We make casting equipment for foundries and sell it through dealers. They ask for a six-axis industrial robot arm with a pouring ladle that carries liquid aluminium from furnace to mould.

1. Volume: 3,000 a year.
2. Payload: 165 kg at the tool flange, ladle head included. The flange is ISO 9409-1-125-6-M10, because customers own other tools.
3. Reach: 2.3 m from the middle of the base to the wrist, at any height from 0.5 to 1.2 m.
4. Furnace and moulds may stand anywhere round the robot, with no dead sector.
5. Speed: at least 90°/s on the three main axes and 110°/s on the wrist axes. With full load at full reach, the main axes come up to 90°/s within 0.6 s.
6. The ladle holds at least 0.75 litre. Its cup hangs at least 1 m to the side of the flange's axis, and the hand stays upright over the mould while it pours.
7. It returns to a taught point within ±0.5 mm.
8. It works beside an open furnace, in dust and splashes: IP54.
9. If power fails, it stays where it is with its load.
10. Supply: 200 V three-phase, 15 kVA, through a bought cabinet whose cables plug into the base.
11. Dealers unload it with a 1.5 t hoist.
12. Dealers' fitters change a motor or a worn cable on site with hand tools, and hang their own hoses and valves on the arm.
13. Factory cost: at most €25,000 without the cabinet, for a dealer's price near €50,000.
14. We are a machine works with foundry partners. We cannot grind gear teeth after hardening, and cannot cut spiral bevel gears.

## Design

**What 165 kg does to the shoulder**

The payload weighs 165 × 9.81 = 1,619 N. I choose a shoulder 312 mm ahead of the base's axis and 670 mm up, a lower arm of 1,075 mm and a forearm of 1,280 mm that runs 225 mm above the elbow. With the arm leaning 75° forward, the wrist reaches 2,650 mm at its best height and 2,570 mm at 0.5 m.

The flange then stands 2.55 m ahead of the shoulder axis, J2. The payload alone asks 1,619 × 2.553 = 4,130 N m there. The links add about 4,800 N m by estimate. J2 therefore has to hold some 8,900 N m before anything accelerates.

**A spring, so that one motor size serves three axes**

Without help, J2 would need a motor of 8,900 / (201 × 0.85) = 52 N m and a reducer to match. A counterweight 0.6 m behind the shoulder would have to weigh 5,600 / (9.81 × 0.6) = 950 kg, which the 1.5 t hoist forbids.

A spring balancer does it for far less mass. Two nested springs, together 104 N/mm, pull on a 205 mm crank on the lower arm. From upright to full lean the rod comes out 184 mm and the force rises from 8.6 to 27.8 kN. At a lever of 0.205 m that gives 5,700 N m, of which I count on 5,600 after friction. J2 keeps about 3,300 N m there.

The hardest pose for J2 is near 30° of lean, where the spring gives only about 1,700 N m. By estimate J2 then needs about 4,400 N m with the hand hanging, as over a mould, and 4,700 with forearm and hand stretched out level. I choose a reducer rated at 4,400; the short excess stays open (check 2).

J1, J2 and J3 can now share one 30 N m motor. This serves the cost aim and the dealers' stock of spares.

**A serial arm**

A parallelogram would put J3's motor on the turret and take 29 kg off the elbow, which is worth 29 × 9.81 × 1.04 = 296 N m at J2. It would also add a link with its pivots, and it limits how far the forearm folds. At full lean the balancer already covers that torque; near 30° the motor makes up 29 × 9.81 × 0.54 = 154 N m of J2's excess. For the simpler arm, J3's motor sits on the elbow.

Turret and lower arm are cored castings in ductile iron. Elbow housing and forearm are A356 aluminium, because their mass hangs on J2. The forearm's 476 mm of plain tube, 152 mm outside with a 13 to 14 mm wall, weighs 7.5 kg and would weigh 20 kg in iron. At the tube's root a payload at the flange stresses it to 1,619 × 1,103 / 191,000 = 9.3 MPa.

**Wrist motors away from the furnace**

Motors in the wrist would be simple, but each weighs 10 kg and would sit nearest the heat. I put all three at the elbow. They drive three nested shafts of 60, 40 and 20 mm through the forearm. The price is six mitre gears, and a slight coupling between the wrist axes that the controller must take out.

**Gears that need no grinding**

Unground hardened teeth need play: 0.3 mm in J1's module 3 mesh. I place every cut gear ahead of a bought cycloidal reducer, which divides that play. At J1 it comes to 0.3 / 144 / 49 × 2,650 = 0.11 mm at the wrist. The mitre gears have straight teeth, which we can mill; they run louder than spiral ones.

**What each axis needs and has**

Rated torque stays within both the reducer's rating and motor × ratio × 0.85.

- J1, 196:1: 4,900 N m rated, 12,000 peak. It carries no weight, only acceleration.
- J2, 201:1: 4,400 N m, against about 4,400 with the hand hanging and 4,700 with it stretched out.
- J3, 201:1: 3,700 N m. With the hand stretched out, a payload at the flange takes about 2,450 and the links about 1,200 by estimate.
- J4 and J5, 142:1: 960 N m. Leaving aside the hand's own weight, this holds the full payload 960 / 1,619 = 0.59 m from J5's axis, which is 0.38 m ahead of the flange.
- J6, 89:1: 560 N m, or 0.35 m off its axis.

The reducers' own angular-contact bearings carry the joints, and at J5 a ball bearing holds the hand's second leg.

**A full turn with cables through the middle**

A fixed stop on J1 would block a sector as wide as the stop and its lug. A dog that swings 21° either way lets the turret go just past 180° in both directions. In a runaway its finger bends and is renewed.

The cables rise through a 90 mm pipe on J1's axis. They lie free along the axis for 680 mm, so half a turn twists them 180 / 0.68 = 265° a metre.

**Pouring with the hand upright**

A shank in line with J6 would let J6 tip the cup, but the hand would then lie level at the mould. I hang the shank square to J6 and give it a tilt drive. Cup and metal need only a few newton metres. The drive is J6's size of reducer with the wrist motor's size, far stronger than necessary, but only the motor's shaft and the reducer's input gear differ. This one motor has to sit near the heat, so it gets a hood.

The cup's centre stands 1,120 mm out. Its ball is 122 mm inside and is cut off 44 mm above the centre, which leaves 0.9 litre. A 270 mm heat shield stands between cup and drive. Cup and shank are stainless steel 304, and a refractory wash keeps the aluminium off the cup.

**Making 3,000 a year**

Patterns and core boxes pay at this volume, so the large pieces are sand castings with machined pilots. The seats of J2's reducer and motor in the turret, and of J3's in the elbow housing, are finished in one holding, in line within 0.03 mm. Brackets and most covers are laser-cut sheet. The cable clamps, 11 to a robot, are stamped. The long shafts are cut from hardened bar and tube, ground where something seats.

Motors, reducers, bearings, seals and connectors are bought.

**Build and service**

Base, J1 reducer and turret are screwed together first and come down over the cable trunk as one. Lower arm, balancer and elbow follow. The forearm is built on a bench with its shafts and wrist, then slid into the elbow, and the wrist motors go in after it.

Each motor is held by four screws and comes out with its pinion or input gear. The tool cable unplugs under the forearm's root and at the ladle's motor. Six M12 threads on the lower arm, and others on turret and forearm, take the dealers' equipment.

J2's motor takes its brake along, and a prop doesn't hold the arm down: at full lean without a load, the spring's 5,700 N m beats the links' 4,800. So the arm first goes upright, where the spring pulls straight through J2's axis. There an M16 × 90 screw, which comes with the robot, goes through the arm's stop lug into the shoulder ring and holds the arm both ways. With the forearm level and the full load it bears (2,450 + 1,200) / 0.225 = 16,200 N, or 16,200 / 157 = 103 MPa in shear. Lug and ring stand 6 mm apart there, which adds 16,200 × 6 / 277 = 350 MPa in bending; together that is √(350² + 3 × 103²) = 393 MPa, and a screw of class 12.9 yields at 1,080. It is turned in by hand only, because tightening it would pull the lug across the gap and load J2's bearings. If the motor is dead, the hoist, slung at the forearm's end, guides the arm there while the cabinet releases the brake. A hoist only pulls up, so the weight has to beat the spring: J3 first stretches the forearm out level, to the side that the arm leans to, and the flange carries at least 100 kg. At full lean that makes 4,800 + 100 × 9.81 × 2.55 = 7,300 N m against the spring's 5,700.

**Check against the brief**

1. Volume: the processes suit 3,000 a year.
2. Payload: to be tested. With the load's centre at the flange, J3 needs about 3,650 N m of its 3,700, too close for an estimate; every 0.1 m further out adds 162. J2 just reaches its rating while the hand hangs. Stretched out level near 30° of lean, J2 passes it by about 7%, far below its peak. The links' moments and both reducers' lives over a pouring cycle have to be worked out before release; if they fall short, larger reducers must go in. The flange is to the standard.
3. Reach: met, 2,570 mm at the worst height.
4. All round: met, ±180°.
5. Speed: met for the top speeds, 105°/s on the main axes and at least 130°/s on the wrist. For 90°/s in 0.6 s, J2 needs about 8,000 N m of its 11,000 peak by estimate. As the ramp ends, that takes 8,000 × 1.57 / 0.85 = 14.8 kW from its motor, or some 17.8 kVA with a fifth more for losses and power factor. That passes the supply's 15 kVA only for the last 0.6 × (1 − 15 / 17.8) = 0.09 s, which transformer and fuses bear. J1 and J3 still lack this sum. The ramp is to be tested, with solid loads only: on J1 it pushes the load sideways at 1.57 / 0.6 × 2.65 = 6.9 m/s², and a steady 90°/s flings it outward at 1.57² × 2.65 = 6.5 m/s², and either spills a full cup. So the cup leaves the furnace with 0.75 litre, which stands 19 mm under the brim. The lip reaches 87 mm out: a steady 19 / 87 × 9.81 = 2.1 m/s² brings the metal to its edge, and a sudden start needs only half of that. While the cup holds metal, the controller keeps it to 1 m/s² in all. With the cup 2.65 + 1.12 = 3.77 m out, J1 then turns at no more than √(1 / 3.77) = 0.51 rad/s, or 29°/s. This limit too is to be tested, and it misses the 90°/s: the buyer has yet to say whether it will do with metal aboard.
6. Ladle: met, 0.9 litre to the brim, 1,120 mm out. The cup's life in aluminium is to be tested.
7. ±0.5 mm: to be tested. J6 is the weak spot: its five meshes together leave about 0.65 mm of play at the cup, and lost motion in the reducers adds to it. All axes' play at the cup must be added up, and points approached from one side if it is too much.
8. IP54: to be tested. Lip seals, O-rings and gaskets are in place. How hot the ladle's motor gets behind its hood is not shown and needs a heat balance.
9. Power failure: met. J2's and J3's brakes hold 35 × 201 = 7,000 N m against about 4,700 and 3,650, J4's and J5's 12 × 142 = 1,700 against 960, and J6's 12 × 89 = 1,070 against 560.
10. Supply: to be tested. The motors total 23.5 kW, so they cannot all give full power together: the cabinet must cap their sum, and ramps of several axes at once be reckoned under that cap.
11. Hoist: met, 1,265 kg, slung from four eyebolts in the foot.
12. Service: met for the tool cable, for J2's motor with the lock screw in and, once the arm is propped, for the other motors. Missed for a J2 motor whose brake has seized shut: the arm then can't come upright to its lock. How to hold it both ways at any lean has still to be worked out, and the model has nothing for that. To be tested for the arm's own cable trunk, whose lowest clamp sits on the base's bottom cover and has to be reached through the rear opening. The tool cable is the weak spot. It bends to about 63 mm, six times its power lead's 10.5, and twists some 400° each way by estimate, so I treat it as a wear part. Its maker has to give the life at that; if it is short, the loop must widen.
13. Cost: not costed; bought units, castings and hours have to be priced against the €25,000. Shared motors, the balancer and the iron castings serve it.
14. Shop limits: met. No tooth that we cut is ground, and no bevel is spiral.

design.py (build123d, millimetres) builds the pieces and their assembly, and ends with product, the parts list, where each made piece names the folder of its shop programs. Its other words: bodies: what moves as one, the first standing still; joins: how the copies of a body hold; joints: a tree, each at 0 in the pose drawn; stops: copies that meet at the end of a range; loops: pins that close a linkage; couples: gears, screws, belts and cables; followers: pushed along until they touch; springs: their two ends; order: each copy with the way it comes from, and how far; show: about six seconds of the product at work; stands: false if it is held, hung or bolted down; mounted: what a wall, door or bench holds; pushed: stays until it is moved on; yearly: how many are made in a year; spec: the ratings, loads, sizes and flows of such a product; drives: what moves each axis; tools: tool points with their payload; harnesses: wires and cables with their ends, holds and runs, cut to length; tolerances: datums, sizes and fits that matter, by piece. Part 1 of 4:

FILE: design.py
"""Six-axis industrial robot of the 165 kg class, with a tilting ladle."""

import functools
import math
from dataclasses import dataclass, replace

from build123d import *


# ---------------------------------------------------------------- axes and pose
SHOULDER_OUT, SHOULDER_UP = 312, 670
ARM_LENGTH, ELBOW_RISE, FOREARM_LENGTH, HAND_LENGTH = 1075, 225, 1280, 215
LEAN, DROP, ROLL, BEND, SWING, POUR = 21, 21, 13, 76, 50, 50  # arm back, forearm down, J4, J5, J6, ladle
SHANK_BELOW = 150  # from the tool flange to the ladle's axis
CRANK, TRUNNION_X, BALANCER_Y = 205, 340, -180

# ---------------------------------------------------------------- fits and standards
SLIP, TIGHT, SNUG = 0.04, 0.02, 0.012  # off a pilot's diameter; on a pressed shaft's; at a ball bearing's seat
REGISTER, LEAD_IN = 0.03, 0.8  # off the h7 pilots of motors, reducers and forearm, whose seats are H7; at a seat's mouth
PITCH = {4: 0.7, 5: 0.8, 6: 1, 8: 1.25, 10: 1.5, 12: 1.75, 16: 2, 20: 2.5}
CLEARANCE = {4: 4.5, 5: 5.5, 6: 6.6, 8: 9, 10: 11, 12: 13.5, 16: 17.5}
CAP_HEAD = {4: (7, 3), 5: (8.5, 4), 6: (10, 5), 8: (13, 6), 10: (16, 8), 12: (18, 10), 16: (24, 14)}  # ISO 4762: head, socket
CLINCH = {4: (5.4, 7.9, 2), 6: (8.7, 11, 4)}  # self-clinching nuts: shank, body, height
SET_SCREW = (6, 8)  # ISO 4026
KEY, KEY_LENGTH, LONG_KEY, KEY_SUNK = 6, 14, 20, 3.5  # DIN 6885 A
KEYWAY = {6: 2.8, 8: 3.3, 10: 3.3}  # DIN 6885: depth in the hub, by the key's width
# DIN 471 on shafts and DIN 472 in bores: groove, its width; the ring's thickness, breadth and lug
CIRCLIPS = {20: (19, 1.3, 1.2, 2.6, 4), 40: (37.5, 1.85, 1.75, 4.4, 6), 50: (47, 2.15, 2, 5.1, 6.9), 60: (57, 2.15, 2, 5.8, 7.4),
            52: (55, 2.15, 2, 4.7, 6.7), 62: (65, 2.15, 2, 5.5, 7.3), 78: (81, 2.65, 2.5, 6.6, 8.5), 95: (98.5, 3.15, 3, 7.9, 8.2)}
SHIM, SHIM_SIZES = 1, {18: 25, 20: 28, 40: 50}  # DIN 988, bore and outside; the thickness is picked to set each mesh
WASHER = (13, 24, 2.5)  # ISO 7089 M12, 300 HV
GASKET, GASKET_FREE = 2, 3  # closed-cell foam, squeezed by a third
SPOT_FACE = 2
TOOLING = 8  # holes by which castings are screwed down for milling


# ---------------------------------------------------------------- places: z points the way that the name says
def up(z, x=0, y=0):
    return Location(Plane((x, y, z), (1, 0, 0), (0, 0, 1)))


def down(z, x=0, y=0):
    return Location(Plane((x, y, z), (1, 0, 0), (0, 0, -1)))


def near(y, x=0, z=0):
    return Location(Plane((x, y, z), (1, 0, 0), (0, -1, 0)))


def far(y, x=0, z=0):
    return Location(Plane((x, y, z), (1, 0, 0), (0, 1, 0)))


def back(x, y=0, z=0):
    return Location(Plane((x, y, z), (0, 1, 0), (1, 0, 0)))


def front(x, y=0, z=0):
    return Location(Plane((x, y, z), (0, 1, 0), (-1, 0, 0)))


def lift(z):
    return Pos(0, 0, z)


def turn(angle):
    return Rot(0, 0, angle)


FLIP = Rot(180, 0, 0)
MIDDLE = ((0, 0),)


def polar(r, angle):
    return r * math.cos(math.radians(angle)), r * math.sin(math.radians(angle))


def ring(r, count, first=0):
    return tuple(polar(r, first + 360 * k / count) for k in range(count))


def clusters(middles, *rows):
    """Groups of holes round the given angles; a row is a radius and its angles from the group's middle."""
    return tuple(polar(r, m + a) for m in middles for r, angles in rows for a in angles)


def grid(xs, ys):
    return tuple((x, y) for x in xs for y in ys)


def point(place, x=0, y=0, z=0):
    return [round(v, 4) for v in (place * Pos(x, y, z)).position]


def way(place, x=0, y=0, z=1):
    return [round(v, 7) for v in (place * Pos(x, y, z)).position - place.position]


def tangent(place, r, angle, sense):
    """A place at radius r about the given one, whose z points round it."""
    return place * turn(angle) * Pos(r, 0, 0) * Rot(-90 * sense, 0, 0)


# ---------------------------------------------------------------- kinds of feature
@dataclass(frozen=True)
class Holes:
    """Like holes in one face; z points out of the metal. A tapped hole's depth is that of its thread."""
    at: Location
    spots: tuple
    d: float
    depth: float
    kind: str = "drilled"  # or tapped, reamed
    through: bool = True
    sink: float = 0  # depth of a counterbore
    sink_d: float = 0
    fine: float = 0  # pitch, if not coarse

    @property
    def pitch(self):
        return self.fine or PITCH[self.d]

    @property
    def drill_d(self):
        return self.d - (self.pitch if self.kind == "tapped" else 0.15 if self.kind == "reamed" else 0)

    @property
    def drill_depth(self):
        return self.depth + (0 if self.through else 2.5 * self.pitch if self.kind == "tapped" else 1.5)

    def some(self, *numbers):
        return replace(self, spots=tuple(self.spots[n] for n in numbers))

    @property
    def threads(self):
        return [{"male": False, "d": self.d, "pitch": self.pitch, "from": point(self.at, x, y), "to": point(self.at, x, y, -self.depth)} for x, y in self.spots if self.kind == "tapped"]


@dataclass(frozen=True)
class Bolting:
    """Cap screws across a joint face; z points to their heads."""
    at: Location
    spots: tuple
    d: int
    length: int
    grip: float
    sink: float = 0
    nut: float = 0  # thickness of the tapped piece, where the thread goes through it
    washer: float = 0  # its share of the grip

    @property
    def clear(self):
        depth = self.grip + self.sink - self.washer
        return Holes(self.at * lift(depth), self.spots, CLEARANCE[self.d], depth, sink=self.sink, sink_d=CAP_HEAD[self.d][0] + 1.5)

    @property
    def tapped(self):
        return Holes(self.at, self.spots, self.d, self.nut or math.ceil(self.length - self.grip + 1.6 * PITCH[self.d]), "tapped", bool(self.nut))

    @property
    def clinched(self):
        return Holes(self.at, self.spots, CLINCH[self.d][0], self.nut)

    def moved(self, place):
        return replace(self, at=place * self.at)


@dataclass(frozen=True)
class Dowel:
    """A pin, twice as long as thick, across a joint face."""
    at: Location
    d: int = 10

    @property
    def below(self):
        return Holes(self.at, MIDDLE, self.d, self.d + 1, "reamed", False)

    @property
    def above(self):
        return replace(self.below, at=self.at * FLIP)


def eased(hole, room=0.2):
    """Beside a pilot, a pin only clocks the piece."""
    return replace(hole, d=hole.d + room, kind="drilled")


@dataclass(frozen=True)
class Land:
    """A milled face, cleared to the height room: round (size is a diameter) or oblong."""
    at: Location
    size: float | tuple
    hole: float = 0
    room: float = 4


@dataclass(frozen=True)
class Seat:
    """A machined bore with a lead-in. Its floor, if it has one, reaches in to the diameter hole."""
    at: Location
    d: float
    depth: float
    hole: float | None = None
    cord: float = 0  # of an O-ring that the mating spigot squeezes 18% into the lead-in

    @property
    def mouth(self):
        return 1.4 * self.cord or LEAD_IN


@dataclass(frozen=True)
class Groove:
    """For the circlip of a shaft or bore of this size, which stands on z = 0."""
    at: Location
    size: int

    @property
    def d(self):
        return CIRCLIPS[self.size][0]

    @property
    def width(self):
        return CIRCLIPS[self.size][1]


@dataclass(frozen=True)
class Turned:
    """A round piece from z = start: (diameter, length) outside, and inside if it is hollow."""
    start: float
    outside: tuple
    inside: tuple = ()
    edge: float = 0.5

    @property
    def end(self):
        return self.start + sum(length for _, length in self.outside)

    def side(self, steps, sense):
        """The corners (r, z) of the outside (sense 1) or the bore (-1), with every free edge chamfered; a press seat starts with a taper."""
        z, corners = self.start, []
        for k, (d, length) in enumerate(steps):
            r, c = d / 2, self.edge
            free = [not 0 <= n < len(steps) or sense * (d - steps[n][0]) > max(2 * c, 1) for n in (k - 1, k + 1)]
            taper = [0 <= n < len(steps) and 0 < sense * (d - steps[n][0]) < 0.3 for n in (k - 1, k + 1)]
            corners += [(r - sense * c, z), (r, z + c)] if free[0] else [(r, z + taper[0])]
            z += length
            corners += [(r, z - c), (r - sense * c, z)] if free[1] else [(r, z - taper[1])]
        return corners

    @property
    def profile(self):
        return self.side(self.outside, 1) + (self.side(self.inside, -1)[::-1] or [(0, self.end), (0, self.start)])


@dataclass(frozen=True)
class Folded:
    """Sheet with parallel bends: its middle line in the place's xy, drawn out along z. Inner radius: 1.5 thicknesses."""
    at: Location
    line: tuple
    t: float
    z0: float
    z1: float


# ---------------------------------------------------------------- frames of the links
FLOOR = Location()
SHOULDER = Pos(-SHOULDER_OUT, 0, SHOULDER_UP)
ARM = SHOULDER * Rot(0, LEAN, 0)
ARM_TOP = lift(ARM_LENGTH)
ELBOW = ARM * ARM_TOP * Rot(0, -LEAN - DROP, 0)
WRIST_CENTRE = Pos(-FOREARM_LENGTH, 0, ELBOW_RISE)
WRIST = ELBOW * WRIST_CENTRE * Rot(ROLL, 0, 0)
HAND = WRIST * Rot(0, -BEND, 0)
TOOL = HAND * back(-HAND_LENGTH) * turn(90 + SWING)  # z into the flange, x along the shank
TILT = back(0, 0, -SHANK_BELOW)  # in TOOL: z along the shank, y up
LADLE = TOOL * TILT * turn(POUR)
TRUNNION = Vector(TRUNNION_X, BALANCER_Y, SHOULDER_UP)
ROD_LINE = (ARM * Pos(CRANK, BALANCER_Y, 0)).position - TRUNNION
BALANCER = Pos(TRUNNION) * Rot(0, math.degrees(math.atan2(ROD_LINE.X, ROD_LINE.Z)), 0)  # z toward the crank pin
ROD = BALANCER * lift(ROD_LINE.length)

# ---------------------------------------------------------------- motors
@dataclass(frozen=True)
class Motor:
    square: float
    flange: float
    stator: float
    brake: float
    cap: float
    spigot: float
    journal: float
    shaft: float
    key: float
    circle: float
    screw: tuple
    boss: float
    plug: str

    def screws(self, place):
        return Bolting(place * FLIP, ring(self.circle / 2, 4, 45), *self.screw, self.flange)

    @property
    def sockets(self):  # power with brake, encoder
        return back(self.square / 2 + self.boss, 0, 30 - self.stator), back(CAP_D / 2 + 14, 0, -self.stator - self.brake - self.cap / 2)


LARGE = Motor(174, 18, 200, 55, 42, 114.3, 40, 35, 10, 200, (12, 35), 16, "M40 6")
SMALL = Motor(130, 12, 150, 45, 42, 110, 30, 24, 8, 145, (8, 25), 1, "M17 6")
MOTOR_SHAFT, SHORT_SHAFT, MOTOR_SHOULDER, CAP_D, MOTOR_WALL = 79, 32, 6, 92, 28
# A draw bolt and this washer clamp each pinion against its shaft's shoulder
DRAW_GRIP, PINION_WASHER = 8, (8.5, 42, 6)
PINION_END = MOTOR_SHAFT + DRAW_GRIP - PINION_WASHER[2]

# ---------------------------------------------------------------- cable clamps
CLAMP_T, CLAMP_FOOT, CLAMP_LENGTH = 2, 22, 44
JACKET_D, TRUNK_D, SLEEVE_D, BRANCH_D = 50, 40, 31, 22  # what the rubber inserts grip: the arm's jacket, all axes or the tool's conduit, the arm's axes, J3 with the tool


@dataclass(frozen=True)
class Clamp:
    """A hat-shaped strap over a rubber insert of this width and height."""
    w: float
    h: float

    @property
    def sheet(self):
        leg = ((self.w + CLAMP_T) / 2, self.h + CLAMP_T / 2), ((self.w + CLAMP_T) / 2, CLAMP_T / 2), (self.w / 2 + CLAMP_T + CLAMP_FOOT, CLAMP_T / 2)
        return Folded(near(0), (*[(-x, z) for x, z in leg[::-1]], *leg), CLAMP_T, -CLAMP_LENGTH / 2, CLAMP_LENGTH / 2)

    @property
    def screws(self):
        return Bolting(FLOOR, grid((-self.w / 2 - 13, self.w / 2 + 13), (0,)), 6, 10, CLAMP_T)

    def nuts(self, place):
        return replace(self.screws, nut=3).moved(place).clinched


CLAMP, ARM_CLAMP = Clamp(46, 43), Clamp(58, 58)

# ---------------------------------------------------------------- base and J1
FOOT_X, FOOT_Y, FOOT_T, PAD = 380, 305, 35, 160
BASE_TOP, BASE_CEILING, PANEL_X = 250, 215, 400
ANCHORS = Holes(up(FOOT_T), grid((-335, 335), (-200, 200)) + grid((-265, 265), (-265, 265)), 24, FOOT_T)
EYEBOLTS = Holes(up(FOOT_T), grid((-200, 200), (-275, 275)), 20, FOOT_T - 3, "tapped")  # the robot is slung from four eyebolts
PIPE_D = 100
PIPE = Turned(BASE_CEILING - 5, ((PIPE_D + 3 * TIGHT, 34), (104, 10), (PIPE_D, 142)), ((90, 186),), 1.5)
# The boot that closes the pipe rides in a sealed ball bearing of the turret. It turns with the trunk, and holds it clear of the pipe's wall.
SWIVEL, SWIVEL_TOP = PIPE.end + 2, PIPE.end + 15
J1_FACE, J1_TOP, J1_PILOT, J1_SPIGOT = 305, 342, 200, 450
J1_CARRIER = Bolting(down(BASE_TOP), ring(170, 18, 10), 16, 60, BASE_TOP - BASE_CEILING)
J1_CASE = Bolting(down(J1_FACE), ring(243, 24, 7.5), 12, 60, 42)
J1_DOWEL = Dowel(up(BASE_TOP, -135), 12)
J1_MODULE, J1_WHEEL, J1_PINION, J1_GEAR_Z, J1_GEAR_W, J1_RATIO = 3, 96, 24, 348, 24, 49
J1_GEAR_BORE = 120
J1_GEAR_SCREWS = Bolting(up(0), ring(74, 6), 8, 25, 15, sink=9)
DECK_UNDER, DECK, J1_PAD = 378, 400, 443
J1_MOTOR = down(J1_PAD, 0, J1_MODULE * (J1_WHEEL + J1_PINION) / 2)
J1_DRAIN = turn(20) * front(-270, 0, 229)  # fresh grease comes down through the reducer and leaves here
DRAIN_THREAD = Holes(J1_DRAIN, MIDDLE, 18, 14, "tapped", fine=1.5)
J1_DRAIN_WAYS = [Holes(J1_DRAIN, MIDDLE, DRAIN_THREAD.drill_d, 210, through=False), DRAIN_THREAD, Holes(turn(20) * up(BASE_TOP - 6, -59), MIDDLE, 10, 16, through=False)]
# The dog stops J1 at 181.5 degrees each way. In a runaway its finger yields at 70 kN and takes up 3.5 kJ in 9 degrees; it is then renewed.
DOG, DOG_T, DOG_HALF, DOG_TAIL, DOG_REACH, DOG_SWING = far(300, 0, 175), 25, 60, 125, 195, 21
DOG_PIVOT = Seat(DOG, 50, 55, 0)
DOG_BOSS, DOG_RELIEF, DOG_HUB = 90, 2, DOG_T - 1  # the dog swings clear of the cast pad on a faced boss, and is spot-faced under its circlip
DOG_FACE, DOG_BORE = Land(up(DOG_HUB), 70, DOG_PIVOT.d), Seat(up(DOG_HUB), DOG_PIVOT.d, DOG_HUB)
DOG_PIN = Turned(-DOG_PIVOT.depth, ((DOG_PIVOT.d + 3 * TIGHT, DOG_PIVOT.depth), (DOG_PIVOT.d - 0.2, DOG_T + 9)), edge=1)
DOG_GROOVE = Groove(up(DOG_HUB + 0.5), DOG_PIVOT.d)
SHEET_T = 3
BOX_OPENING, PANEL_OUTLINE = (-126, 126, 44, 194, 12), (-150, 150, 23, 213, 12)
PANEL, PANEL_FACE = back(PANEL_X), PANEL_X + GASKET + SHEET_T
PANEL_SCREWS = Bolting(PANEL, grid((-139, 0, 139), (33, 204)) + grid((-139, 139), (119,)), 6, 16, GASKET + SHEET_T)
BOTTOM, BOTTOM_D, BOTTOM_OPENING = down(16), 594, 544
BOTTOM_SCREWS = Bolting(BOTTOM, ring(284, 12, 15), 6, 16, GASKET + SHEET_T)
BASE_SOCKETS = [back(PANEL_FACE, -45, z) * turn(90) for z in (160, 98)]  # power, signals
SOCKET_SPANS = (130, 83)  # between the screws of heavy-duty housings, sizes 24 B and 10 B
POWER_SCREWS, SOCKET_SCREWS = [Bolting(FLOOR, grid((-16, 16), (-span / 2, span / 2)), 4, 10, 4, nut=3) for span in SOCKET_SPANS]
EARTH_SCREW = Bolting(back(335, 108, 60), MIDDLE, 6, 12, 1)  # on bare iron, over a ring terminal
BATTERY = back(PANEL_FACE, 78, 125)
BATTERY_SCREWS = Bolting(FLOOR, grid((0,), (-48, 48)), 4, 10, 4, nut=3)
BASE_CLAMP = turn(45) * up(BOTTOM.position.Z - GASKET, 140) * turn(90)

# ---------------------------------------------------------------- turret and J2
SKIRT_R, RING_R, RING_NEAR, RING_FAR = 285, 222, -35, 130
WEB_X, WEB_T = -245, 22  # this web in the pedestal's pocket stands on J1's bolt ring
HAUNCH_UNDER, HAUNCH_R, HAUNCH_ARC = 352, (155, 240), (130, 215)  # the deck is thicker under the pedestal, outside the centre gear
J2_PAD = 66  # the motor lies sunk in the ring, close behind the reducer
J2_FACE, J2_BODY, J2_OUTPUT, J2_PILOT, J2_RATIO = -80, 320, 290, 120, 201
J2_CASE = Bolting(SHOULDER * near(RING_NEAR), ring(176, 24, 7.5), 12, 50, 30)
J2_MOTOR = SHOULDER * near(J2_PAD) * turn(-90)
BOSS_HALF, CHEEK_T, NEAR_WALL = 165, 30, 25  # the barrel over its bosses; the turret's walls beside it, and the outer one below its boss
TRUNNIONS = [near(BALANCER_Y - BOSS_HALF - 1 - CHEEK_T, TRUNNION_X, SHOULDER_UP), far(BALANCER_Y + BOSS_HALF + 1 + CHEEK_T, TRUNNION_X, SHOULDER_UP)]
JOURNAL, PIVOT_D, PIVOT_BALL, PIVOT_W, PIVOT_INNER_W = 40, 62, 53, 22, 28  # spherical plain bearing GE 40, ISO 12240-1
PIN_D, PIN_HEAD, BOSS_SEAT = 50, 90, 24
PIN_SCREWS = Bolting(FLOOR, ring(36, 4, 45), 6, 16, 5, sink=7)
TRUNNION_PIN = Turned(-58, ((JOURNAL - SLIP / 2, 28.3), (PIN_D - SLIP, 29.7), (PIN_HEAD, 12)), edge=1.5)  # its shoulder takes the side thrust
STOP_R, BUFFER_H = 256, 30
J2_LUG = (96, 140)  # angles that the arm's lug covers
LUG_TIP, LUG_SIDE, LUG_NEAR, LUG_FAR = 328, 95, -142, 14  # its square block: radius of the corner, length of the top, near and far faces
J2_BUFFERS = [tangent(SHOULDER * near(-4), STOP_R, J2_LUG[1] + 76, -1) * lift(-BUFFER_H), tangent(SHOULDER * near(-4), STOP_R, J2_LUG[0] - 61, 1) * lift(-BUFFER_H)]
BRIDGE_Y, BRIDGE_TOP = 13, 800
BRIDGE = Folded(back(0), ((BRIDGE_Y + 1.5, 565), (BRIDGE_Y + 1.5, BRIDGE_TOP - 1.5), (130, BRIDGE_TOP - 1.5)), 3, -55, 230)
BRIDGE_SCREWS = Bolting(far(BRIDGE_Y), grid((150, 210), (-582, -622)), 6, 12, 3)
BRIDGE_CLAMP = down(BRIDGE_TOP - 3, 150, 78) * turn(90)
# The trunk is clamped above the bridge, so that 680 of it lie along J1's axis: half a turn twists it by 265 degrees a metre
RISER_Y, RISER_TOP = 46, 875
RISER = Folded(back(0), ((RISER_Y + 55, BRIDGE_TOP + 1.5), (RISER_Y + 1.5, BRIDGE_TOP + 1.5), (RISER_Y + 1.5, RISER_TOP)), 3, -48, 48)
RISER_SCREWS = Bolting(up(BRIDGE_TOP), grid((-30, 30), (RISER_Y + 30,)), 6, 12, 3, nut=3)
RISER_CLAMP = near(RISER_Y, 0, RISER_TOP - 25)
DECK_CLAMP = up(DECK + 3, -125, -312) * turn(90)
TURRET_NIPPLES = [up(DECK, -70, -120), SHOULDER * far(J2_PAD, 0, 125)]
STOP_HOLES = Holes(SHOULDER * near(RING_NEAR + 3), clusters((180,), (208, range(-60, 91, 15))), 10, 15, "tapped", False)  # for stops that narrow J2's range
# With the arm upright, a screw through its stop lug into the shoulder ring locks J2 while the motor is out. It comes loose with the robot
J2_LOCK = Bolting(near(-10) * turn(105) * back(RING_R), MIDDLE, 16, 90, 62, sink=16)
WALL_PAD = Holes(near(-377, 140, 520), grid((-25, 25), (0,)), 10, NEAR_WALL + 4, "tapped")  # for the user's equipment
TURRET_EYES = [Holes(SHOULDER * up(RING_R, 0, 25), MIDDLE, 16, 28, "tapped", False), Holes(up(DECK), ((275, -80), (275, 100)), 12, DECK - DECK_UNDER, "tapped")]  # lifting threads

# ---------------------------------------------------------------- lower arm and J3
# station, front, back, outer face, inner face
ARM_ROWS = [(0, -197, 197, -187, -88), (80, -201, 174, -199, -87), (160, -201, 130, -217, -87), (240, -198, 98, -233, -89), (320, -195, 88, -240, -94),
            (400, -192, 87, -240, -101), (480, -190, 88, -240, -110), (560, -188, 90, -240, -119), (640, -186, 92, -240, -128), (720, -184, 95, -240, -137),
            (800, -181, 102, -240, -145), (880, -179, 121, -241, -152), (960, -178, 155, -243, -156), (1020, -177, 172, -245, -157), (1075, -176, 176, -245, -157)]
ARM_CORNER, ARM_WALL, HUB_CORE = 24, 11, 70
LOWER_HUB_R, LOWER_HUB_Y, UPPER_HUB_R, UPPER_HUB_Y = 200, -190, 180, -260
J2_GROUPS, J3_GROUPS = (60, 180, 300), (30, 150, 270)
J2_HUB = Bolting(near(J2_FACE), clusters(J2_GROUPS, (130, range(-30, 31, 10))), 12, 70, 50, SPOT_FACE)
J2_HUB_LARGE = Bolting(near(J2_FACE), clusters(J2_GROUPS, (101, (-9, 9))), 16, 75, 50, SPOT_FACE)
J2_DOWEL = Dowel(near(J2_FACE) * Pos(*polar(110, 120)), 12)
J3_FACE, J3_BODY, J3_OUTPUT, J3_PILOT, J3_RATIO = -150, 270, 250, 100, 201
J3_HUB = Bolting(ARM_TOP * near(J3_FACE), clusters(J3_GROUPS, (112, range(-30, 31, 12))), 12, 80, 60, SPOT_FACE)
J3_HUB_LARGE = Bolting(ARM_TOP * near(J3_FACE), clusters(J3_GROUPS, (85, (-10, 10))), 16, 85, 60, SPOT_FACE)
J3_DOWEL = Dowel(ARM_TOP * near(J3_FACE, 0, 95), 12)
EYE_R, EYE_W, FORK_T = 46, 50, 26
CRANK_PIN = near(BALANCER_Y - EYE_W / 2 - 1 - FORK_T, CRANK)
ROD_PIN = Turned(-102, ((JOURNAL - SLIP / 2, 65), (PIN_D - SLIP, 37), (PIN_HEAD, 12)), edge=1.5)
J2_OUTLET = near(-172)  # grease goes in beside the motor and leaves through the reducer and the hub
J3_OUTLET = J3_HUB.clear.at * turn(68) * Pos(75, 0)  # J3's grease also leaves through reducer and hub, by a plug in a pocket's floor
J3_OUTLET_WAYS = [Holes(J3_OUTLET, MIDDLE, 9, 24, through=False), Holes(J3_OUTLET, MIDDLE, 10, 10, "tapped", fine=1),
                  Holes(J3_OUTLET * lift(-19) * Rot(0, -120, 0) * lift(50), MIDDLE, 8, 50, through=False)]  # drilled aslant from the hub's core
# Bosses for the user's equipment and for eyebolts
ARM_BOSSES = [Holes(near(-248), grid((-152, 48), (385, 660)) + grid((-136, 76), (852,)), 12, 19, "tapped"),
              *[Holes(near(y, x, z), MIDDLE, 12, 18, "tapped", False) for x, y, z in ((-164, -196, -66), (138, -226, 0))]]
ARM_COVER, ARM_COVER_SIZE = near(-304, -52, 528), (150, 240)
ARM_COVER_SCREWS = Bolting(ARM_COVER, grid((-67, 67), (-100, 100)), 6, 12, 2)
ARM_CLAMPS = [near(-244, -52, 312), near(-262, -8, 872) * turn(-20)]
TIE_AT = 54
TIE_PLATES = [place * Pos(0, along, (ARM_CLAMP.h - JACKET_D) / 2 - SHEET_T) for place, along in zip(ARM_CLAMPS, (TIE_AT, -TIE_AT))]  # the bundle is tied to a plate beside each clamp
TIE_SCREWS = Bolting(FLOOR, grid((-55, 55), (-13, 13)), 6, 12, SHEET_T)
J3_STOP_R, J3_LUG = 214, (260, 280)

# ---------------------------------------------------------------- balancer
BARREL_R, BARREL_BORE, BARREL_REAR, BARREL_MOUTH, PLATE_T = 148, 272, -245, 325, 25
BARREL_FLANGE = [(sx * a, sy * b, 20) for sx, sy, pair in ((1, 1, 1), (-1, 1, -1), (-1, -1, 1), (1, -1, -1)) for a, b in ((151, 94), (94, 151))[::pair]]
PLATE_SCREWS = Bolting(up(BARREL_MOUTH), grid((-134, 134), (-82, 82)) + grid((-82, 82), (-134, 134)), 12, 30, 12, sink=13)
REAR_COVER_SCREWS = Bolting(down(BARREL_REAR), ring(62, 4, 45), 6, 12, 3, nut=16)
ROD_D, ROD_THREAD, ROD_PITCH, ROD_END, EYE_NECK, DISC_AT, DISC_T = 40, 30, 2, 37, 80, -615, 25
# The rod is ground under size and plated to 39.94. The bush is bored over size and closes to 40.00 in its seat, which leaves 0.06 of play.
ROD_GROUND, CHROME, BUSH_CLOSES = 39.9, 0.02, 0.05
BALANCER_ROD = Turned(DISC_AT - ROD_END - 22, ((ROD_THREAD, ROD_END), (26, 6), (ROD_THREAD + 2 - SLIP, 16), (ROD_GROUND, -DISC_AT - EYE_NECK), (26, 6), (ROD_THREAD, ROD_END)), edge=1.5)
BUSH_D = 56
WIPER = (ROD_D, 50, 7)
GUIDE_BUSH = Turned(BARREL_MOUTH - 60, ((BUSH_D + 3 * TIGHT, 85), (70, 8)), ((ROD_D + BUSH_CLOSES, 68), (44, 18), WIPER[1:]), 1)  # bearing, grease chamber, wiper's seat
BUSH_NIPPLE = back(151, 0, BARREL_MOUTH + 14)
BUSH_PORT = Holes(back(BUSH_D / 2 + 0.5, 0, BARREL_MOUTH + 14), MIDDLE, 5, 8)
DISC_HUB, DISC_RIM = 44, 12  # the nut lies sunk in the hub
SPRING_SEAT = DISC_AT - DISC_HUB
SPRINGS = {"Outer spring": (28, 254, 8), "Inner spring": (20, 176, 12)}  # wire, outside, active coils: 104 N/mm together
SPRING_FREE, SPRING_FITTED = 620, BARREL_MOUTH - ROD_LINE.length - SPRING_SEAT

# ---------------------------------------------------------------- elbow
ELBOW_R, ELBOW_NEAR, ELBOW_FAR = 172, -105, -15
J3_CASE = Bolting(near(ELBOW_NEAR), ring(151, 16, 11.25), 12, 50, 25)
J3_MOTOR = near(ELBOW_FAR) * turn(180)
CASE_REAR, CASE_FRONT, CASE_NEAR, CASE_FAR, CASE_TOP = -130, -280, -112, 158, 395
# station, near, far, bottom, top, corner
CASE_ROWS = [(CASE_REAR - 1, CASE_NEAR, CASE_FAR, 88, CASE_TOP, 26), (-222, CASE_NEAR, CASE_FAR, 88, CASE_TOP, 26), (-274, -106, 126, 90, 352, 60)]
CASE_RIB, CASE_RIB_T, RIB_WINDOW = [(-30, 96), (-30, -70), (120, 96)], 22, 16  # this rib carries the gear case's rear wall down to the ring's far face
CASE_BLEND, CASE_BLEND_Z = [(-140, -30), (-100, -30), (-140, 14)], (62, 116)  # it fills the corner between that wall and the ring
SHAFT_LINE = front(0, 0, ELBOW_RISE)  # z runs forward from the elbow
MODULE, GEAR_W, WHEEL, PINION = 2, 16, 70, 40
WHEEL_AT = {"J6": 157, "J5": 178, "J4": 198}
MOTOR_ANGLE = {"J4": -114, "J5": -37, "J6": 37}
MOTOR_LINE = {axis: SHAFT_LINE * Pos(*polar(MODULE * (WHEEL + PINION) / 2, angle)) for axis, angle in MOTOR_ANGLE.items()}
WRIST_MOTORS = {axis: line * lift(-CASE_REAR) * turn(-90 if axis == "J4" else 0) for axis, line in MOTOR_LINE.items()}
J3_BLOCK = (110, 175)
J3_BUFFERS = [tangent(near(-127), J3_STOP_R, J3_BLOCK[1], 1), tangent(near(-127), J3_STOP_R, J3_BLOCK[0], -1)]
J3_STOP_HOLES = Holes(near(ELBOW_NEAR + 3), clusters((70,), (187, range(-30, 31, 15))), 8, 14, "tapped")  # in a rim of the ring, for stops that narrow J3's range
GUARD_TOP, GUARD_T = 464, 5
GUARD = Folded(back(0), ((CASE_NEAR - GUARD_T / 2, 120), (CASE_NEAR - GUARD_T / 2, GUARD_TOP), (120, GUARD_TOP)), GUARD_T, -168, 225)
GUARD_SIDE = [(-168, 245, 8), (-30, 245, 20), (-30, 182, 8), (60, 182, 60), (140, 125, 8), (225, 125, 8), (10, 440, 0), (10, 470, 0), (-168, 470, 0)]
GUARD_SCREWS = Bolting(near(CASE_NEAR), ((-146, 258), (-146, 295), (-146, 356)), 6, 16, GUARD_T)
STANDOFF_FOOT = near(CASE_NEAR - 22, -204, 280) * turn(35)
STANDOFF = Folded(STANDOFF_FOOT * back(0), ((-28, 1.5), (40, 1.5), (40, 68.5), (-22, 68.5)), 3, -54, 54)
STANDOFF_SCREWS = Bolting(STANDOFF_FOOT, ((-8, -10), (8, 18)), 6, 12, 3)
STANDOFF_CLAMP = STANDOFF_FOOT * Pos(0, 6, 70)
CASE_CLAMP = up(CASE_TOP, -184, -30)
LOW_CLAMP = far(CASE_FAR + 6, -180, 150)
# The tool socket's plate closes a terminal box that is cast behind the apron, with room for the lead's service loop.
TERMINAL_BOX, BOX_DEPTH = front(-276, -20, 15), 130
SOCKET_PLATE, TERMINAL_ROOM = (-37, 65, -73, 73, 6), (-26, 40, -49, 49, 6)
SOCKET_PLATE_SCREWS = Bolting(TERMINAL_BOX, grid((-27, 55), (-64, 64)), 6, 16, GASKET + SHEET_T, nut=18)
TOOL_SOCKET = TERMINAL_BOX * lift(GASKET + SHEET_T)
BOX_GLAND = Holes(far(31, -236, -18), MIDDLE, 20, 11, "tapped", fine=1.5)
ELBOW_NIPPLES = [far(CASE_FAR, -209, 225), far(ELBOW_FAR, 0, -115)]
CASE_OUTLET = far(CASE_FAR, -209, 300)

# ---------------------------------------------------------------- forearm and J4; stations run forward from the elbow
ROOT, NOSE, ROOT_PILOT, J4_BODY, J4_RATIO = -CASE_FRONT, 995, 160, 140, 81
FOREARM_SKIN = [(ROOT_PILOT / 2, ROOT), (130, ROOT), (130, ROOT + 20, 3), (101, ROOT + 20), (98, ROOT + 32, 12), (82, ROOT + 52, 40), (81, 385, 4), (76, 392, 6), (76, 868, 6),
                (80, 875, 4), (80, 892, 6), (77, 905, 30), (78, 948, 30), (102, 972, 6), (102, NOSE)]
NOSE_WALL, NOSE_SEAL = 974, (60, 80, 8)  # they keep J4's grease out of the tube
FOREARM_ROOM = [(55, NOSE), (55, NOSE_WALL, 2), (34, NOSE_WALL), (34, 960, 2), (55, 958, 8), (65, 935, 20), (65, 905, 20), (67, 892, 10), (67, 880, 10), (63, 868, 10), (62, 345, 20), (43, 315, 5), (43, ROOT - 8), (ROOT_PILOT / 2 - 1, ROOT - 8), (ROOT_PILOT / 2, ROOT - 7)]
FOREARM_BOSSES, HANGER_AT = (595, 768), 712
ROOT_BOSS = Holes(up(ELBOW_RISE + 87, -418), MIDDLE, 8, 12, "tapped", False)
J4_PORTS = [far(102, -981, ELBOW_RISE), down(ELBOW_RISE - 102, -981)]  # grease in and out
ROOT_SCREWS = Bolting(SHAFT_LINE * lift(ROOT), ring(115, 12, 15), 12, 50, 20 + WASHER[2], washer=WASHER[2])
ROOT_DOWEL = Dowel(SHAFT_LINE * Pos(0, -115, ROOT))
J4_CASE = Bolting(SHAFT_LINE * lift(NOSE), ring(89, 16, 11.25), 8, 65, 45)
HANGER_Y, HANGER_T = -29, 6
HANGER_SCREWS = Bolting(near(HANGER_Y, -HANGER_AT, 124), grid((-20, 20), (0,)), 6, 16, HANGER_T, nut=12)  # into a lug under the tube
HANGER_HALF = 39
# A channel behind the hanger holds the conduit beside the lower arm, and pitched down, out of the sweep of the hood on a folded wrist
CHANNEL_HALF, CHANNEL_TOP, CHANNEL_FAR, CONDUIT_PITCH = 33, 92, 60, 25
CHANNEL = Folded(back(-HANGER_AT), ((HANGER_Y + 1.5, 0), (HANGER_Y + 1.5, CHANNEL_TOP), (CHANNEL_FAR - 1.5, CHANNEL_TOP), (CHANNEL_FAR - 1.5, -35)), SHEET_T, -CHANNEL_HALF, 95)
CHANNEL_SCREWS = Bolting(far(HANGER_Y, -HANGER_AT, 13), grid((-20, 20), (0,)), 6, 10, SHEET_T, nut=HANGER_T)
HANGER_CLAMP = far(CHANNEL_FAR, 37 - HANGER_AT, 27) * turn(90 - CONDUIT_PITCH)
# The 6012 places the J4 shaft: its outer ring is shrunk in between a shoulder and a circlip and stays tight to 62 C; its inner ring is pressed on a k5 journal between two circlips.
# The two fits take 0.036 of its C4 play of 0.038 to 0.061
ROOT_BEARING, SHRUNK, J4_TUBE = ROOT + 1, 0.04, 60.3
ROOT_GROOVE = Groove(SHAFT_LINE * lift(ROOT_BEARING) * FLIP, 95)
J4_FLOAT = 0.5  # the reducer's input slides in its mesh as the forearm warms or cools
MITRE_SEAT = 18  # the small mitre gears and the J6 wheel are pressed on this step, against its shoulder
# from, to, outside, bore
SHAFTS = {"J4": (WHEEL_AT["J4"], 1030, 60, 47), "J5": (WHEEL_AT["J5"], FOREARM_LENGTH - 40, 40, 26), "J6": (WHEEL_AT["J6"], FOREARM_LENGTH - 18, 20, 0)}
SHAFT_KEYS = {axis: (WHEEL_AT[axis] + GEAR_W / 2 + 0.5, end - 8.5) for axis, (_, end, _, _) in SHAFTS.items()}

# ---------------------------------------------------------------- wrist, J5 and J6; x runs back from the wrist's centre
NECK_R, WRIST_FACE, WRIST_PILOT, WRIST_SIDE, DISC_R = 52, 205, 84, 58, 105
WRIST_SCREWS = Bolting(front(WRIST_FACE), ring(71, 16, 11.25), 8, 40, 23)
WRIST_DOWEL = Dowel(front(WRIST_FACE, 0, 56), 8)
NECK_BEARING = 125
J5_SPIGOT, J5_FACE, J5_PILOT, J5_RATIO, CHEEK_PLATE_T = 78, 118, 60, 81, 28
J5_CASE = Bolting(near(WRIST_SIDE), ring(68, 24, 67.5)[:16], 8, 30, 16, SPOT_FACE)  # the neck covers the rest of the ring
CHEEK_HUB = Bolting(far(J5_FACE), clusters((60, 180, 300), (66, (-17, 0, 17)), (46, (0,))), 10, 35, 17, sink=11)
CHEEK_ROW = Bolting(far(J5_FACE), grid((-135,), (-22, 0, 22)) + grid((-124,), (-57, 57)), 10, 35, 17, sink=11)
# Two hardened dowels place the housing and carry J5's peak torque: 25 kN each.
CHEEK_DOWEL_LENGTH, CHEEK_OUTSIDE = 45, far(J5_FACE + CHEEK_PLATE_T)
CHEEK_DOWELS = Holes(CHEEK_OUTSIDE, grid((-120,), (-37, 37)), 12, CHEEK_PLATE_T, "reamed")
JACKING_HOLES = Holes(CHEEK_OUTSIDE, grid((-140,), (-44, 44)), 8, CHEEK_PLATE_T, "tapped")
LARGE_MITRE, SMALL_MITRE = (24, 10, 30, 57, 56, 40 - TIGHT), (16, 9, 18, 35, 36, MITRE_SEAT - TIGHT)  # teeth, face, toe and back from the apex, hub, bore
MITRE_MODULE, MITRE_WEB, MITRE_FLOOR, SIDE_GEAR, IDLER = 3, 6, 1, 28, 26  # web and floor of the gaps lie behind the pitch circle
MITRE_ROOT = 1.3 * MITRE_MODULE
IDLER_X = -MODULE * (SIDE_GEAR + IDLER) / 2
CROSS_LINES = [near(0), near(0, 2 * IDLER_X)]
SIDE_FLOOR, SIDE_GEARS, SIDE_RIM, COVER_T = 77, 79, 99, 8
# The hand's second leg runs on a hollow journal of the wrist body, in a ball bearing behind a lip seal
J5_JOURNAL, JOURNAL_ROOT, J5_SUPPORT, J5_SEAL = 60 + SNUG, 52, 62, (60, 75, 8)
SUPPORT_GROOVE = Groove(near(-J5_SUPPORT - 10), 78)
# Each cross shaft is built up on the bench, a bearing against each side of its collar, and slides in between a shoulder and a circlip
CROSS_BEARING_AT, CROSS_END = (SMALL_MITRE[3] + SHIM, 57), 72
CROSS_SHAFT = Turned(SMALL_MITRE[2], ((MITRE_SEAT, 18.5), (20 + SNUG, 14.5), (27, 6), (20 + SNUG, 14.5), (20 - SLIP / 2, 26.5)), edge=0.3)
CROSS_KEYS = (26.5, 83.5)
CROSS_GROOVES = [Groove(line * lift(CROSS_END), 52) for line in CROSS_LINES]
SIDE_GEAR_GROOVE = Groove(up(SIDE_GEARS + GEAR_W), 20)
IDLER_PIN = Turned(SIDE_FLOOR - 16, ((18 + 1.5 * TIGHT, 16), (20, 18.3), (30, 3.4)), edge=0.3)  # the cover keeps it in
# The tubes' wheels and the neck bearing are pressed up to circlips; the J6 shaft lies between two thrust bearings on the ends of the J5 shaft
SHAFT_GROOVES = {"J4": [Groove(place, 60) for place in (up(WHEEL_AT["J4"] + GEAR_W), down(ROOT_BEARING), up(ROOT_BEARING + 18))],
                 "J5": [Groove(up(WHEEL_AT["J5"] + GEAR_W), 40), Groove(down(FOREARM_LENGTH - NECK_BEARING - 18), 40)], "J6": []}
INNER_SPACER, OUTER_SPACER = [Turned(start, ((d, end - start),), ((bore, end - start),)) for start, end, d, bore in (
    (LARGE_MITRE[3] + SHIM, NECK_BEARING, 50, 40.2), (NECK_BEARING + 18, WRIST_FACE - 5.15, WRIST_PILOT - 0.2, 71))]
STOP_PADS, STOP_PAD = [up(54, 147, 4), down(-54, 147, 4)], (34, 30, 4)  # the hand meets them just past J5's range
DISC_HOLES = Holes(near(45), clusters((55,), (93, (-14, 0, 14))), 6, WRIST_SIDE - 45, "tapped")  # for the mastering gauge
WRIST_PLUGS = [up(NECK_R), down(-NECK_R)]  # grease in and out
SIDE_OUTLINE = [(50, -52, 32), (50, 52, 32), (-154, 52, 20), (-154, -52, 20)]
COVER_SCREWS = Bolting(near(-SIDE_RIM), grid((22, IDLER_X, -122), (-43, 43)), 5, 12, 3, sink=5)
COVER_PLUGS = Holes(near(-SIDE_RIM - COVER_T), ((12, -20), (12, 20), (-122, 0)), 10, COVER_T, "tapped", sink=1, sink_d=16, fine=1)
COVER_RECESS = Land(near(1 - SIDE_RIM - COVER_T, IDLER_X), (22, 60))
J6_SEAT, J6_SPIGOT, J6_LENGTH, J6_PILOT, J6_RATIO = 157, 54, 40, 60, 51
J6_CASE = Bolting(FLOOR, ring(86, 8, 22.5), 8, 45, 30)
NARROW_X, NARROW_HALF, WIDE_X, WIDE_HALF = -110, 50, -139, 72  # the hand's bridge widens toward J6
# Grease goes in at the gear cover, passes the second cross shaft's bearings and mitre gears, and leaves here from the mouth of J6's reducer
J6_OUTLET = up(NARROW_HALF, NARROW_X) * Rot(0, math.degrees(math.atan2(WIDE_HALF - NARROW_HALF, NARROW_X - WIDE_X)), 0) * Pos(-12, 0)
FLANGE_T = HAND_LENGTH - J6_SEAT - J6_LENGTH
OUTPUT_SCREWS = Bolting(FLOOR, clusters((60, 180, 300), (66, (-8, 8)), (49, (-10, 10))), 8, 20, 9, sink=9)
J6_CARRIER = OUTPUT_SCREWS.moved(lift(J6_LENGTH))
FLANGE_BACK = down(FLANGE_T)
# ISO 9409-1-125-6-M10
TOOL_FLANGE = Turned(0, ((160, FLANGE_T),), ((80, 8), (J6_PILOT, FLANGE_T - 8)), LEAD_IN)
TOOL_SCREWS = Bolting(down(0), ring(62.5, 6, 30), 10, 35, 20, nut=FLANGE_T)
TOOL_DOWEL = Dowel(down(0, 62.5))

# ---------------------------------------------------------------- ladle head; stations run along the shank from J6
BULKHEAD, BULKHEAD_T, HOOD_HALF, SHIELD_D = 104, 25, 110, 270
TILT_SEAT = BULKHEAD + BULKHEAD_T
TILT_FACE = TILT_SEAT + J6_LENGTH
BULKHEAD_SCREWS = Bolting(back(BULKHEAD), grid((-54, -18, 18, 54), (-TOOL_SCREWS.grip / 2,)), 10, 45, BULKHEAD_T)
TILT_MOTOR = TILT * lift(BULKHEAD) * turn(90)
TILT_CASE = replace(J6_CASE, nut=BULKHEAD_T).moved(TILT * lift(TILT_SEAT))
SHIELD = Turned(TILT_FACE, ((160, 6), (SHIELD_D, 12)), ((J6_PILOT, 18),), 1)
LADLE_PLATE, LADLE_PLATE_T, PLATE_TURN = (115, 175), 15, 20  # the plate stands turned against the cup
LADLE_SCREWS = Bolting(up(SHIELD.end), grid((-40, 40), (-70, 70)), 10, 25, LADLE_PLATE_T, nut=12)
SHIELD_SCREWS = OUTPUT_SCREWS.moved(up(TILT_FACE) * turn(30))
# The cup is one casting: a ball that runs out in a cone to its pouring lip. It holds 0.9 litre, and is brushed with a refractory wash before each shift.
CUP_AT, CUP_BELOW, CUP_R, CUP_T, CUP_RIM, LIP_OUT, LIP_R, SHANK_D = 1120, 18, 67, 6, 44, 78, 15, 30
CUP = far(-CUP_BELOW, 0, CUP_AT)
CUP_BOSS, BOSS_D, SHANK_SPIGOT = far(CUP_R + 9, 0, CUP_BELOW), 38, (20, 6)  # the shank is welded into this boss
SHANK = Turned(SHIELD.end + 2, ((SHANK_SPIGOT[0], LADLE_PLATE_T - 2), (SHANK_D, CUP_AT - CUP_BOSS.position.Y - SHIELD.end - LADLE_PLATE_T), SHANK_SPIGOT))
HOOD_TOP, HOOD_FLOOR, HOOD_REAR, HOOD_RAKE, HOOD_WINDOW = -50, -282, -330, 50, 0  # the floor keeps splashes off the motor; the conduit leaves ahead of it
HOODS = [Folded(back(0), ((0, HOOD_FLOOR), (side * 68, HOOD_FLOOR), (side * (HOOD_HALF + 1.5), -215), (side * (HOOD_HALF + 1.5), HOOD_TOP), (0, HOOD_TOP)), 3, HOOD_REAR, TILT_SEAT)
         for side in (-1, 1)]  # two halves, welded along top and floor
HOOD_SCREWS = [Bolting(Pos(BULKHEAD + BULKHEAD_T / 2, 0, 10 - SHANK_BELOW) * side, grid((0,), (-45, 45)), 6, 12, 3) for side in (near(-HOOD_HALF), far(HOOD_HALF))]
HOOD_CLAMP = near(HOOD_HALF, 45, -160) * turn(20)
BEARINGS = {"6012": (60, 95, 18), "6208": (40, 80, 18), "6812": (60, 78, 10), "6818": (90, 115, 13), "6304": (20, 52, 15)}
NEEDLES = {"HK2016": (20, 26, 16), "HK4020": (40, 47, 20)}
THRUST = (20, 35, 4)  # AXK 2035 between two AS washers
CORD, THICK_CORD = 1.5, 3  # O-rings


def grease_hole(place, wall):
    return Holes(place, MIDDLE, 10, wall, "tapped", fine=1)


def pivot_seat(place, depth, wall):
    """For a pivot's bearing, which is pressed against the shoulder."""
    return Seat(place, PIVOT_D - TIGHT, depth, PIVOT_D - 6), Seat(place * lift(-depth), PIVOT_D - 6, wall - depth)


def cross_seat(line):
    """For a cross shaft's bearings; its mitre gear passes the shoulder."""
    floor = CROSS_BEARING_AT[0] - 0.05
    return Seat(line * lift(SIDE_FLOOR), 52 + SNUG, SIDE_FLOOR - floor, 49), Seat(line * lift(floor), 49, 4)


def zero_mark(place):
    """Two of these line up when an axis stands at zero"""
    return Holes(place, MIDDLE, 4, 1, through=False)


def motor_face(motor, place, wall, hole=None, through=False):
    return [Land(place * FLIP, (motor.square + 8, motor.square + 8), motor.spigot), Seat(place * FLIP, motor.spigot, wall, hole, CORD), replace(motor.screws(place), nut=wall * through).tapped]


# ---------------------------------------------------------------- what is machined on each casting
BASE_TOOLING = Holes(up(BASE_TOP), ring(122, 4, 45), TOOLING, BASE_TOP - BASE_CEILING)
BASE_SEAT = Seat(up(BASE_TOP), J1_PILOT, 6, PIPE_D, CORD)
BASE_CUTS = [*[Land(down(0, x * (FOOT_X - PAD / 2), y * (FOOT_Y - PAD / 2)), (PAD + 10, PAD + 10)) for x, y in grid((-1, 1), (-1, 1))], Land(down(BASE_CEILING), 390, 290), Land(up(BASE_TOP), 420, J1_PILOT), BASE_SEAT,
             Seat(up(BASE_TOP - 6), PIPE_D, 26), ANCHORS, J1_CARRIER.clear, J1_DOWEL.below, Land(PANEL * Pos(0, 113), (320, 220)), PANEL_SCREWS.tapped, EARTH_SCREW.tapped,
             Land(BOTTOM, BOTTOM_D + 2, BOTTOM_OPENING), BOTTOM_SCREWS.tapped, Land(DOG, DOG_BOSS + 10, DOG_PIVOT.d), DOG_PIVOT, EYEBOLTS, *J1_DRAIN_WAYS, zero_mark(front(-267.5, 0, 200)), BASE_TOOLING]
TURRET_TOOLING = [Holes(up(DECK), ((-330, -180), (-330, 180), (245, -290), (245, 200), (-400, -90), (-200, -320), (-150, 270), (130, 260)), TOOLING, DECK - DECK_UNDER),
                  Holes(near(RING_NEAR + 8), grid(range(-385, -140, 40), (422,)), TOOLING, 25),
                  replace(WALL_PAD, d=TOOLING, kind="drilled"), Holes(near(-373), ((285, 560),), TOOLING, NEAR_WALL), Holes(near(-11), grid((115, 165), (520,)) + ((285, 560),), TOOLING, 24)]
# The seats of J2's and J3's reducer and motor are finished in line, in one holding. Seats too large for the boring head are ground in iron and honed in aluminium
J1_SEAT, J2_SEAT, J3_SEAT = [Seat(place, d, depth, cord=THICK_CORD) for place, d, depth in ((J1_CASE.at, J1_SPIGOT, 22), (J2_CASE.at, J2_BODY, 40), (J3_CASE.at, J3_BODY, 40))]
J2_MOTOR_FACE, J3_MOTOR_FACE = [motor_face(LARGE, place, MOTOR_WALL, through=True) for place in (J2_MOTOR, J3_MOTOR)]
J1_MOTOR_FACE, WRIST_MOTOR_FACES = motor_face(LARGE, J1_MOTOR, 8, 104), [motor_face(SMALL, place, 24) for place in WRIST_MOTORS.values()]
ROOT_SEAT = Seat(ROOT_SCREWS.at, ROOT_PILOT, 40, cord=CORD)
SWIVEL_SEAT = Seat(down(DECK_UNDER + 13), 115 - TIGHT, SWIVEL_TOP - DECK_UNDER - 13, 106)

TURRET_CUTS = [Land(down(J1_FACE), 540, J1_SPIGOT), J1_SEAT, J1_CASE.tapped, *J1_MOTOR_FACE,
               Seat(down(DECK_UNDER), 120, 13, 115), SWIVEL_SEAT, ARM_CLAMP.screws.moved(DECK_CLAMP).tapped,
               Land(J2_CASE.at, 400, J2_BODY), J2_SEAT, J2_CASE.tapped, *J2_MOTOR_FACE,
               *[cut for place in TRUNNIONS for cut in (Land(place, 116, PIN_D), Seat(place, PIN_D, CHEEK_T), PIN_SCREWS.moved(place).tapped)],
               *[Holes(place, MIDDLE, 10, 31, "tapped", False) for place in J2_BUFFERS], BRIDGE_SCREWS.tapped, J2_LOCK.moved(SHOULDER).tapped,
               *[grease_hole(place, wall) for place, wall in zip(TURRET_NIPPLES, (DECK - DECK_UNDER, MOTOR_WALL))], STOP_HOLES, WALL_PAD, *TURRET_EYES,
               zero_mark(front(-SKIRT_R, 0, 320)), zero_mark(SHOULDER * front(-RING_R, -10, 0)), *TURRET_TOOLING]
ARM_CUTS = [Land(far(J2_FACE), J2_OUTPUT + 20, J2_PILOT), Seat(far(J2_FACE), J2_PILOT, 8, HUB_CORE, CORD), Land(ARM_TOP * far(J3_FACE), J3_OUTPUT + 20, J3_PILOT), Seat(ARM_TOP * far(J3_FACE), J3_PILOT, 8, HUB_CORE, CORD),
            J2_HUB.clear, J2_HUB_LARGE.clear, J3_HUB.clear, J3_HUB_LARGE.clear, J2_DOWEL.above, J3_DOWEL.above, J2_LOCK.clear,
            Land(CRANK_PIN, 112, PIN_D), Seat(CRANK_PIN, PIN_D, FORK_T), Seat(CRANK_PIN * lift(-FORK_T - EYE_W - 3), JOURNAL, FORK_T - 1), PIN_SCREWS.moved(CRANK_PIN).tapped,
            ARM_COVER_SCREWS.tapped, *[ARM_CLAMP.screws.moved(place).tapped for place in ARM_CLAMPS], *[TIE_SCREWS.moved(place).tapped for place in TIE_PLATES], *ARM_BOSSES, grease_hole(J2_OUTLET, 14), *J3_OUTLET_WAYS,
            zero_mark(front(-LOWER_HUB_R, -98)), zero_mark(ARM_TOP * back(UPPER_HUB_R, -168))]
BOSS_NIPPLES = [back(50, side * (BOSS_HALF - BOSS_SEAT + PIVOT_W / 2)) for side in (-1, 1)]
BARREL_CUTS = [Land(up(BARREL_MOUTH), 370, BARREL_BORE), Seat(up(BARREL_MOUTH), BARREL_BORE - 4, 14), PLATE_SCREWS.tapped, REAR_COVER_SCREWS.tapped,
               *[cut for place in (near(-BOSS_HALF), far(BOSS_HALF)) for cut in (Land(place, 112, PIVOT_D), *pivot_seat(place, BOSS_SEAT, 33))],
               *[grease_hole(place, 20) for place in BOSS_NIPPLES], Holes(back(151, 0, BARREL_MOUTH - 17), grid((-60, 60), (0,)), 12, 16, "tapped", False)]  # with lifting threads
PLATE_PILOT = (BARREL_BORE - 4 - 4 * SLIP, 6)
PLATE_VENTS = Holes(up(BARREL_MOUTH + PLATE_T), ring(54, 4, 45), 5, PLATE_T + 12)
PLATE_CUTS = [Seat(up(BARREL_MOUTH + PLATE_T), BUSH_D + 4, 17, BUSH_D), Seat(up(BARREL_MOUTH + PLATE_T - 17), BUSH_D, 53), PLATE_SCREWS.clear,
              Holes(BUSH_NIPPLE, MIDDLE, 9, 122), grease_hole(BUSH_NIPPLE, 10), PLATE_VENTS]  # the wider seat leads grease round the bush
DISC_TOOLING = Holes(up(SPRING_SEAT), ring(93.5, 4, 45), TOOLING, DISC_RIM)
DISC_CUTS = [Land(up(DISC_AT), 140, ROD_THREAD), Seat(up(DISC_AT), ROD_THREAD + 2, DISC_T + 3), Land(down(DISC_AT - DISC_T), 72, ROD_THREAD), DISC_TOOLING]
ELBOW_TOOLING = Holes(near(-78), ((-236, -55), (-203, -66), (-172, -76)), TOOLING, 20)
ELBOW_GATE = Land(far(CASE_FAR, -194, 225), 50)
ELBOW_CUTS = [Land(J3_CASE.at, 350, J3_BODY, room=10), J3_SEAT, J3_CASE.tapped, *J3_MOTOR_FACE,
              Land(ROOT_SCREWS.at, 280, ROOT_PILOT), ROOT_SEAT, ROOT_SCREWS.tapped, ROOT_DOWEL.below,
              *[cut for face in WRIST_MOTOR_FACES for cut in face],
              *[Holes(place, MIDDLE, 8, 25, "tapped", False) for place in J3_BUFFERS], GUARD_SCREWS.tapped, STANDOFF_SCREWS.tapped,
              *[CLAMP.screws.moved(place).tapped for place in (CASE_CLAMP, LOW_CLAMP)], Land(TERMINAL_BOX * Pos(-14, 0), (110, 152)), SOCKET_PLATE_SCREWS.tapped, BOX_GLAND,
              ELBOW_GATE, J3_STOP_HOLES, zero_mark(back(ELBOW_R, -97)),
              *[grease_hole(place, wall) for place, wall in zip((*ELBOW_NIPPLES, CASE_OUTLET), (12, MOTOR_WALL, 12))], ELBOW_TOOLING]
FOREARM_CUTS = [Seat(SHAFT_LINE * lift(ROOT - 8) * FLIP, 95 - SHRUNK, ROOT_BEARING + 18 - ROOT + 8, 86), Seat(J4_CASE.at, J4_BODY, 10, 110, CORD), Seat(SHAFT_LINE * lift(NOSE_WALL), *NOSE_SEAL[1:], 68), ROOT_GROOVE,
                ROOT_SCREWS.clear, eased(ROOT_DOWEL.above), J4_CASE.tapped, HANGER_SCREWS.tapped, *[Holes(up(ELBOW_RISE + 90, -x), grid((0,), (-25, 25)), 8, 12, "tapped", False) for x in FOREARM_BOSSES],
                ROOT_BOSS, *[cut for place in J4_PORTS for cut in (Holes(place, MIDDLE, 5, 48), replace(grease_hole(place, 10), through=False))], zero_mark(up(ELBOW_RISE + 102, 7 - NOSE))]
WRIST_CUTS = [Land(back(WRIST_FACE), 184, WRIST_PILOT), Seat(back(WRIST_FACE), WRIST_PILOT, WRIST_FACE - NECK_BEARING - 18, 80, CORD), Seat(back(NECK_BEARING + 18), 80 + SNUG, 18, 76),
              WRIST_SCREWS.clear, eased(WRIST_DOWEL.above), Land(far(WRIST_SIDE), 2 * DISC_R + 10, J5_SPIGOT), Seat(far(WRIST_SIDE), J5_SPIGOT, 12, cord=CORD), J5_CASE.clear,
              Land(near(-SIDE_FLOOR), 76, 52), *cross_seat(CROSS_LINES[0]), CROSS_GROOVES[0], *[grease_hole(place, 15) for place in WRIST_PLUGS], DISC_HOLES,
              zero_mark(up(85, WRIST_FACE - 8)), zero_mark(up(DISC_R, 0, 54))]
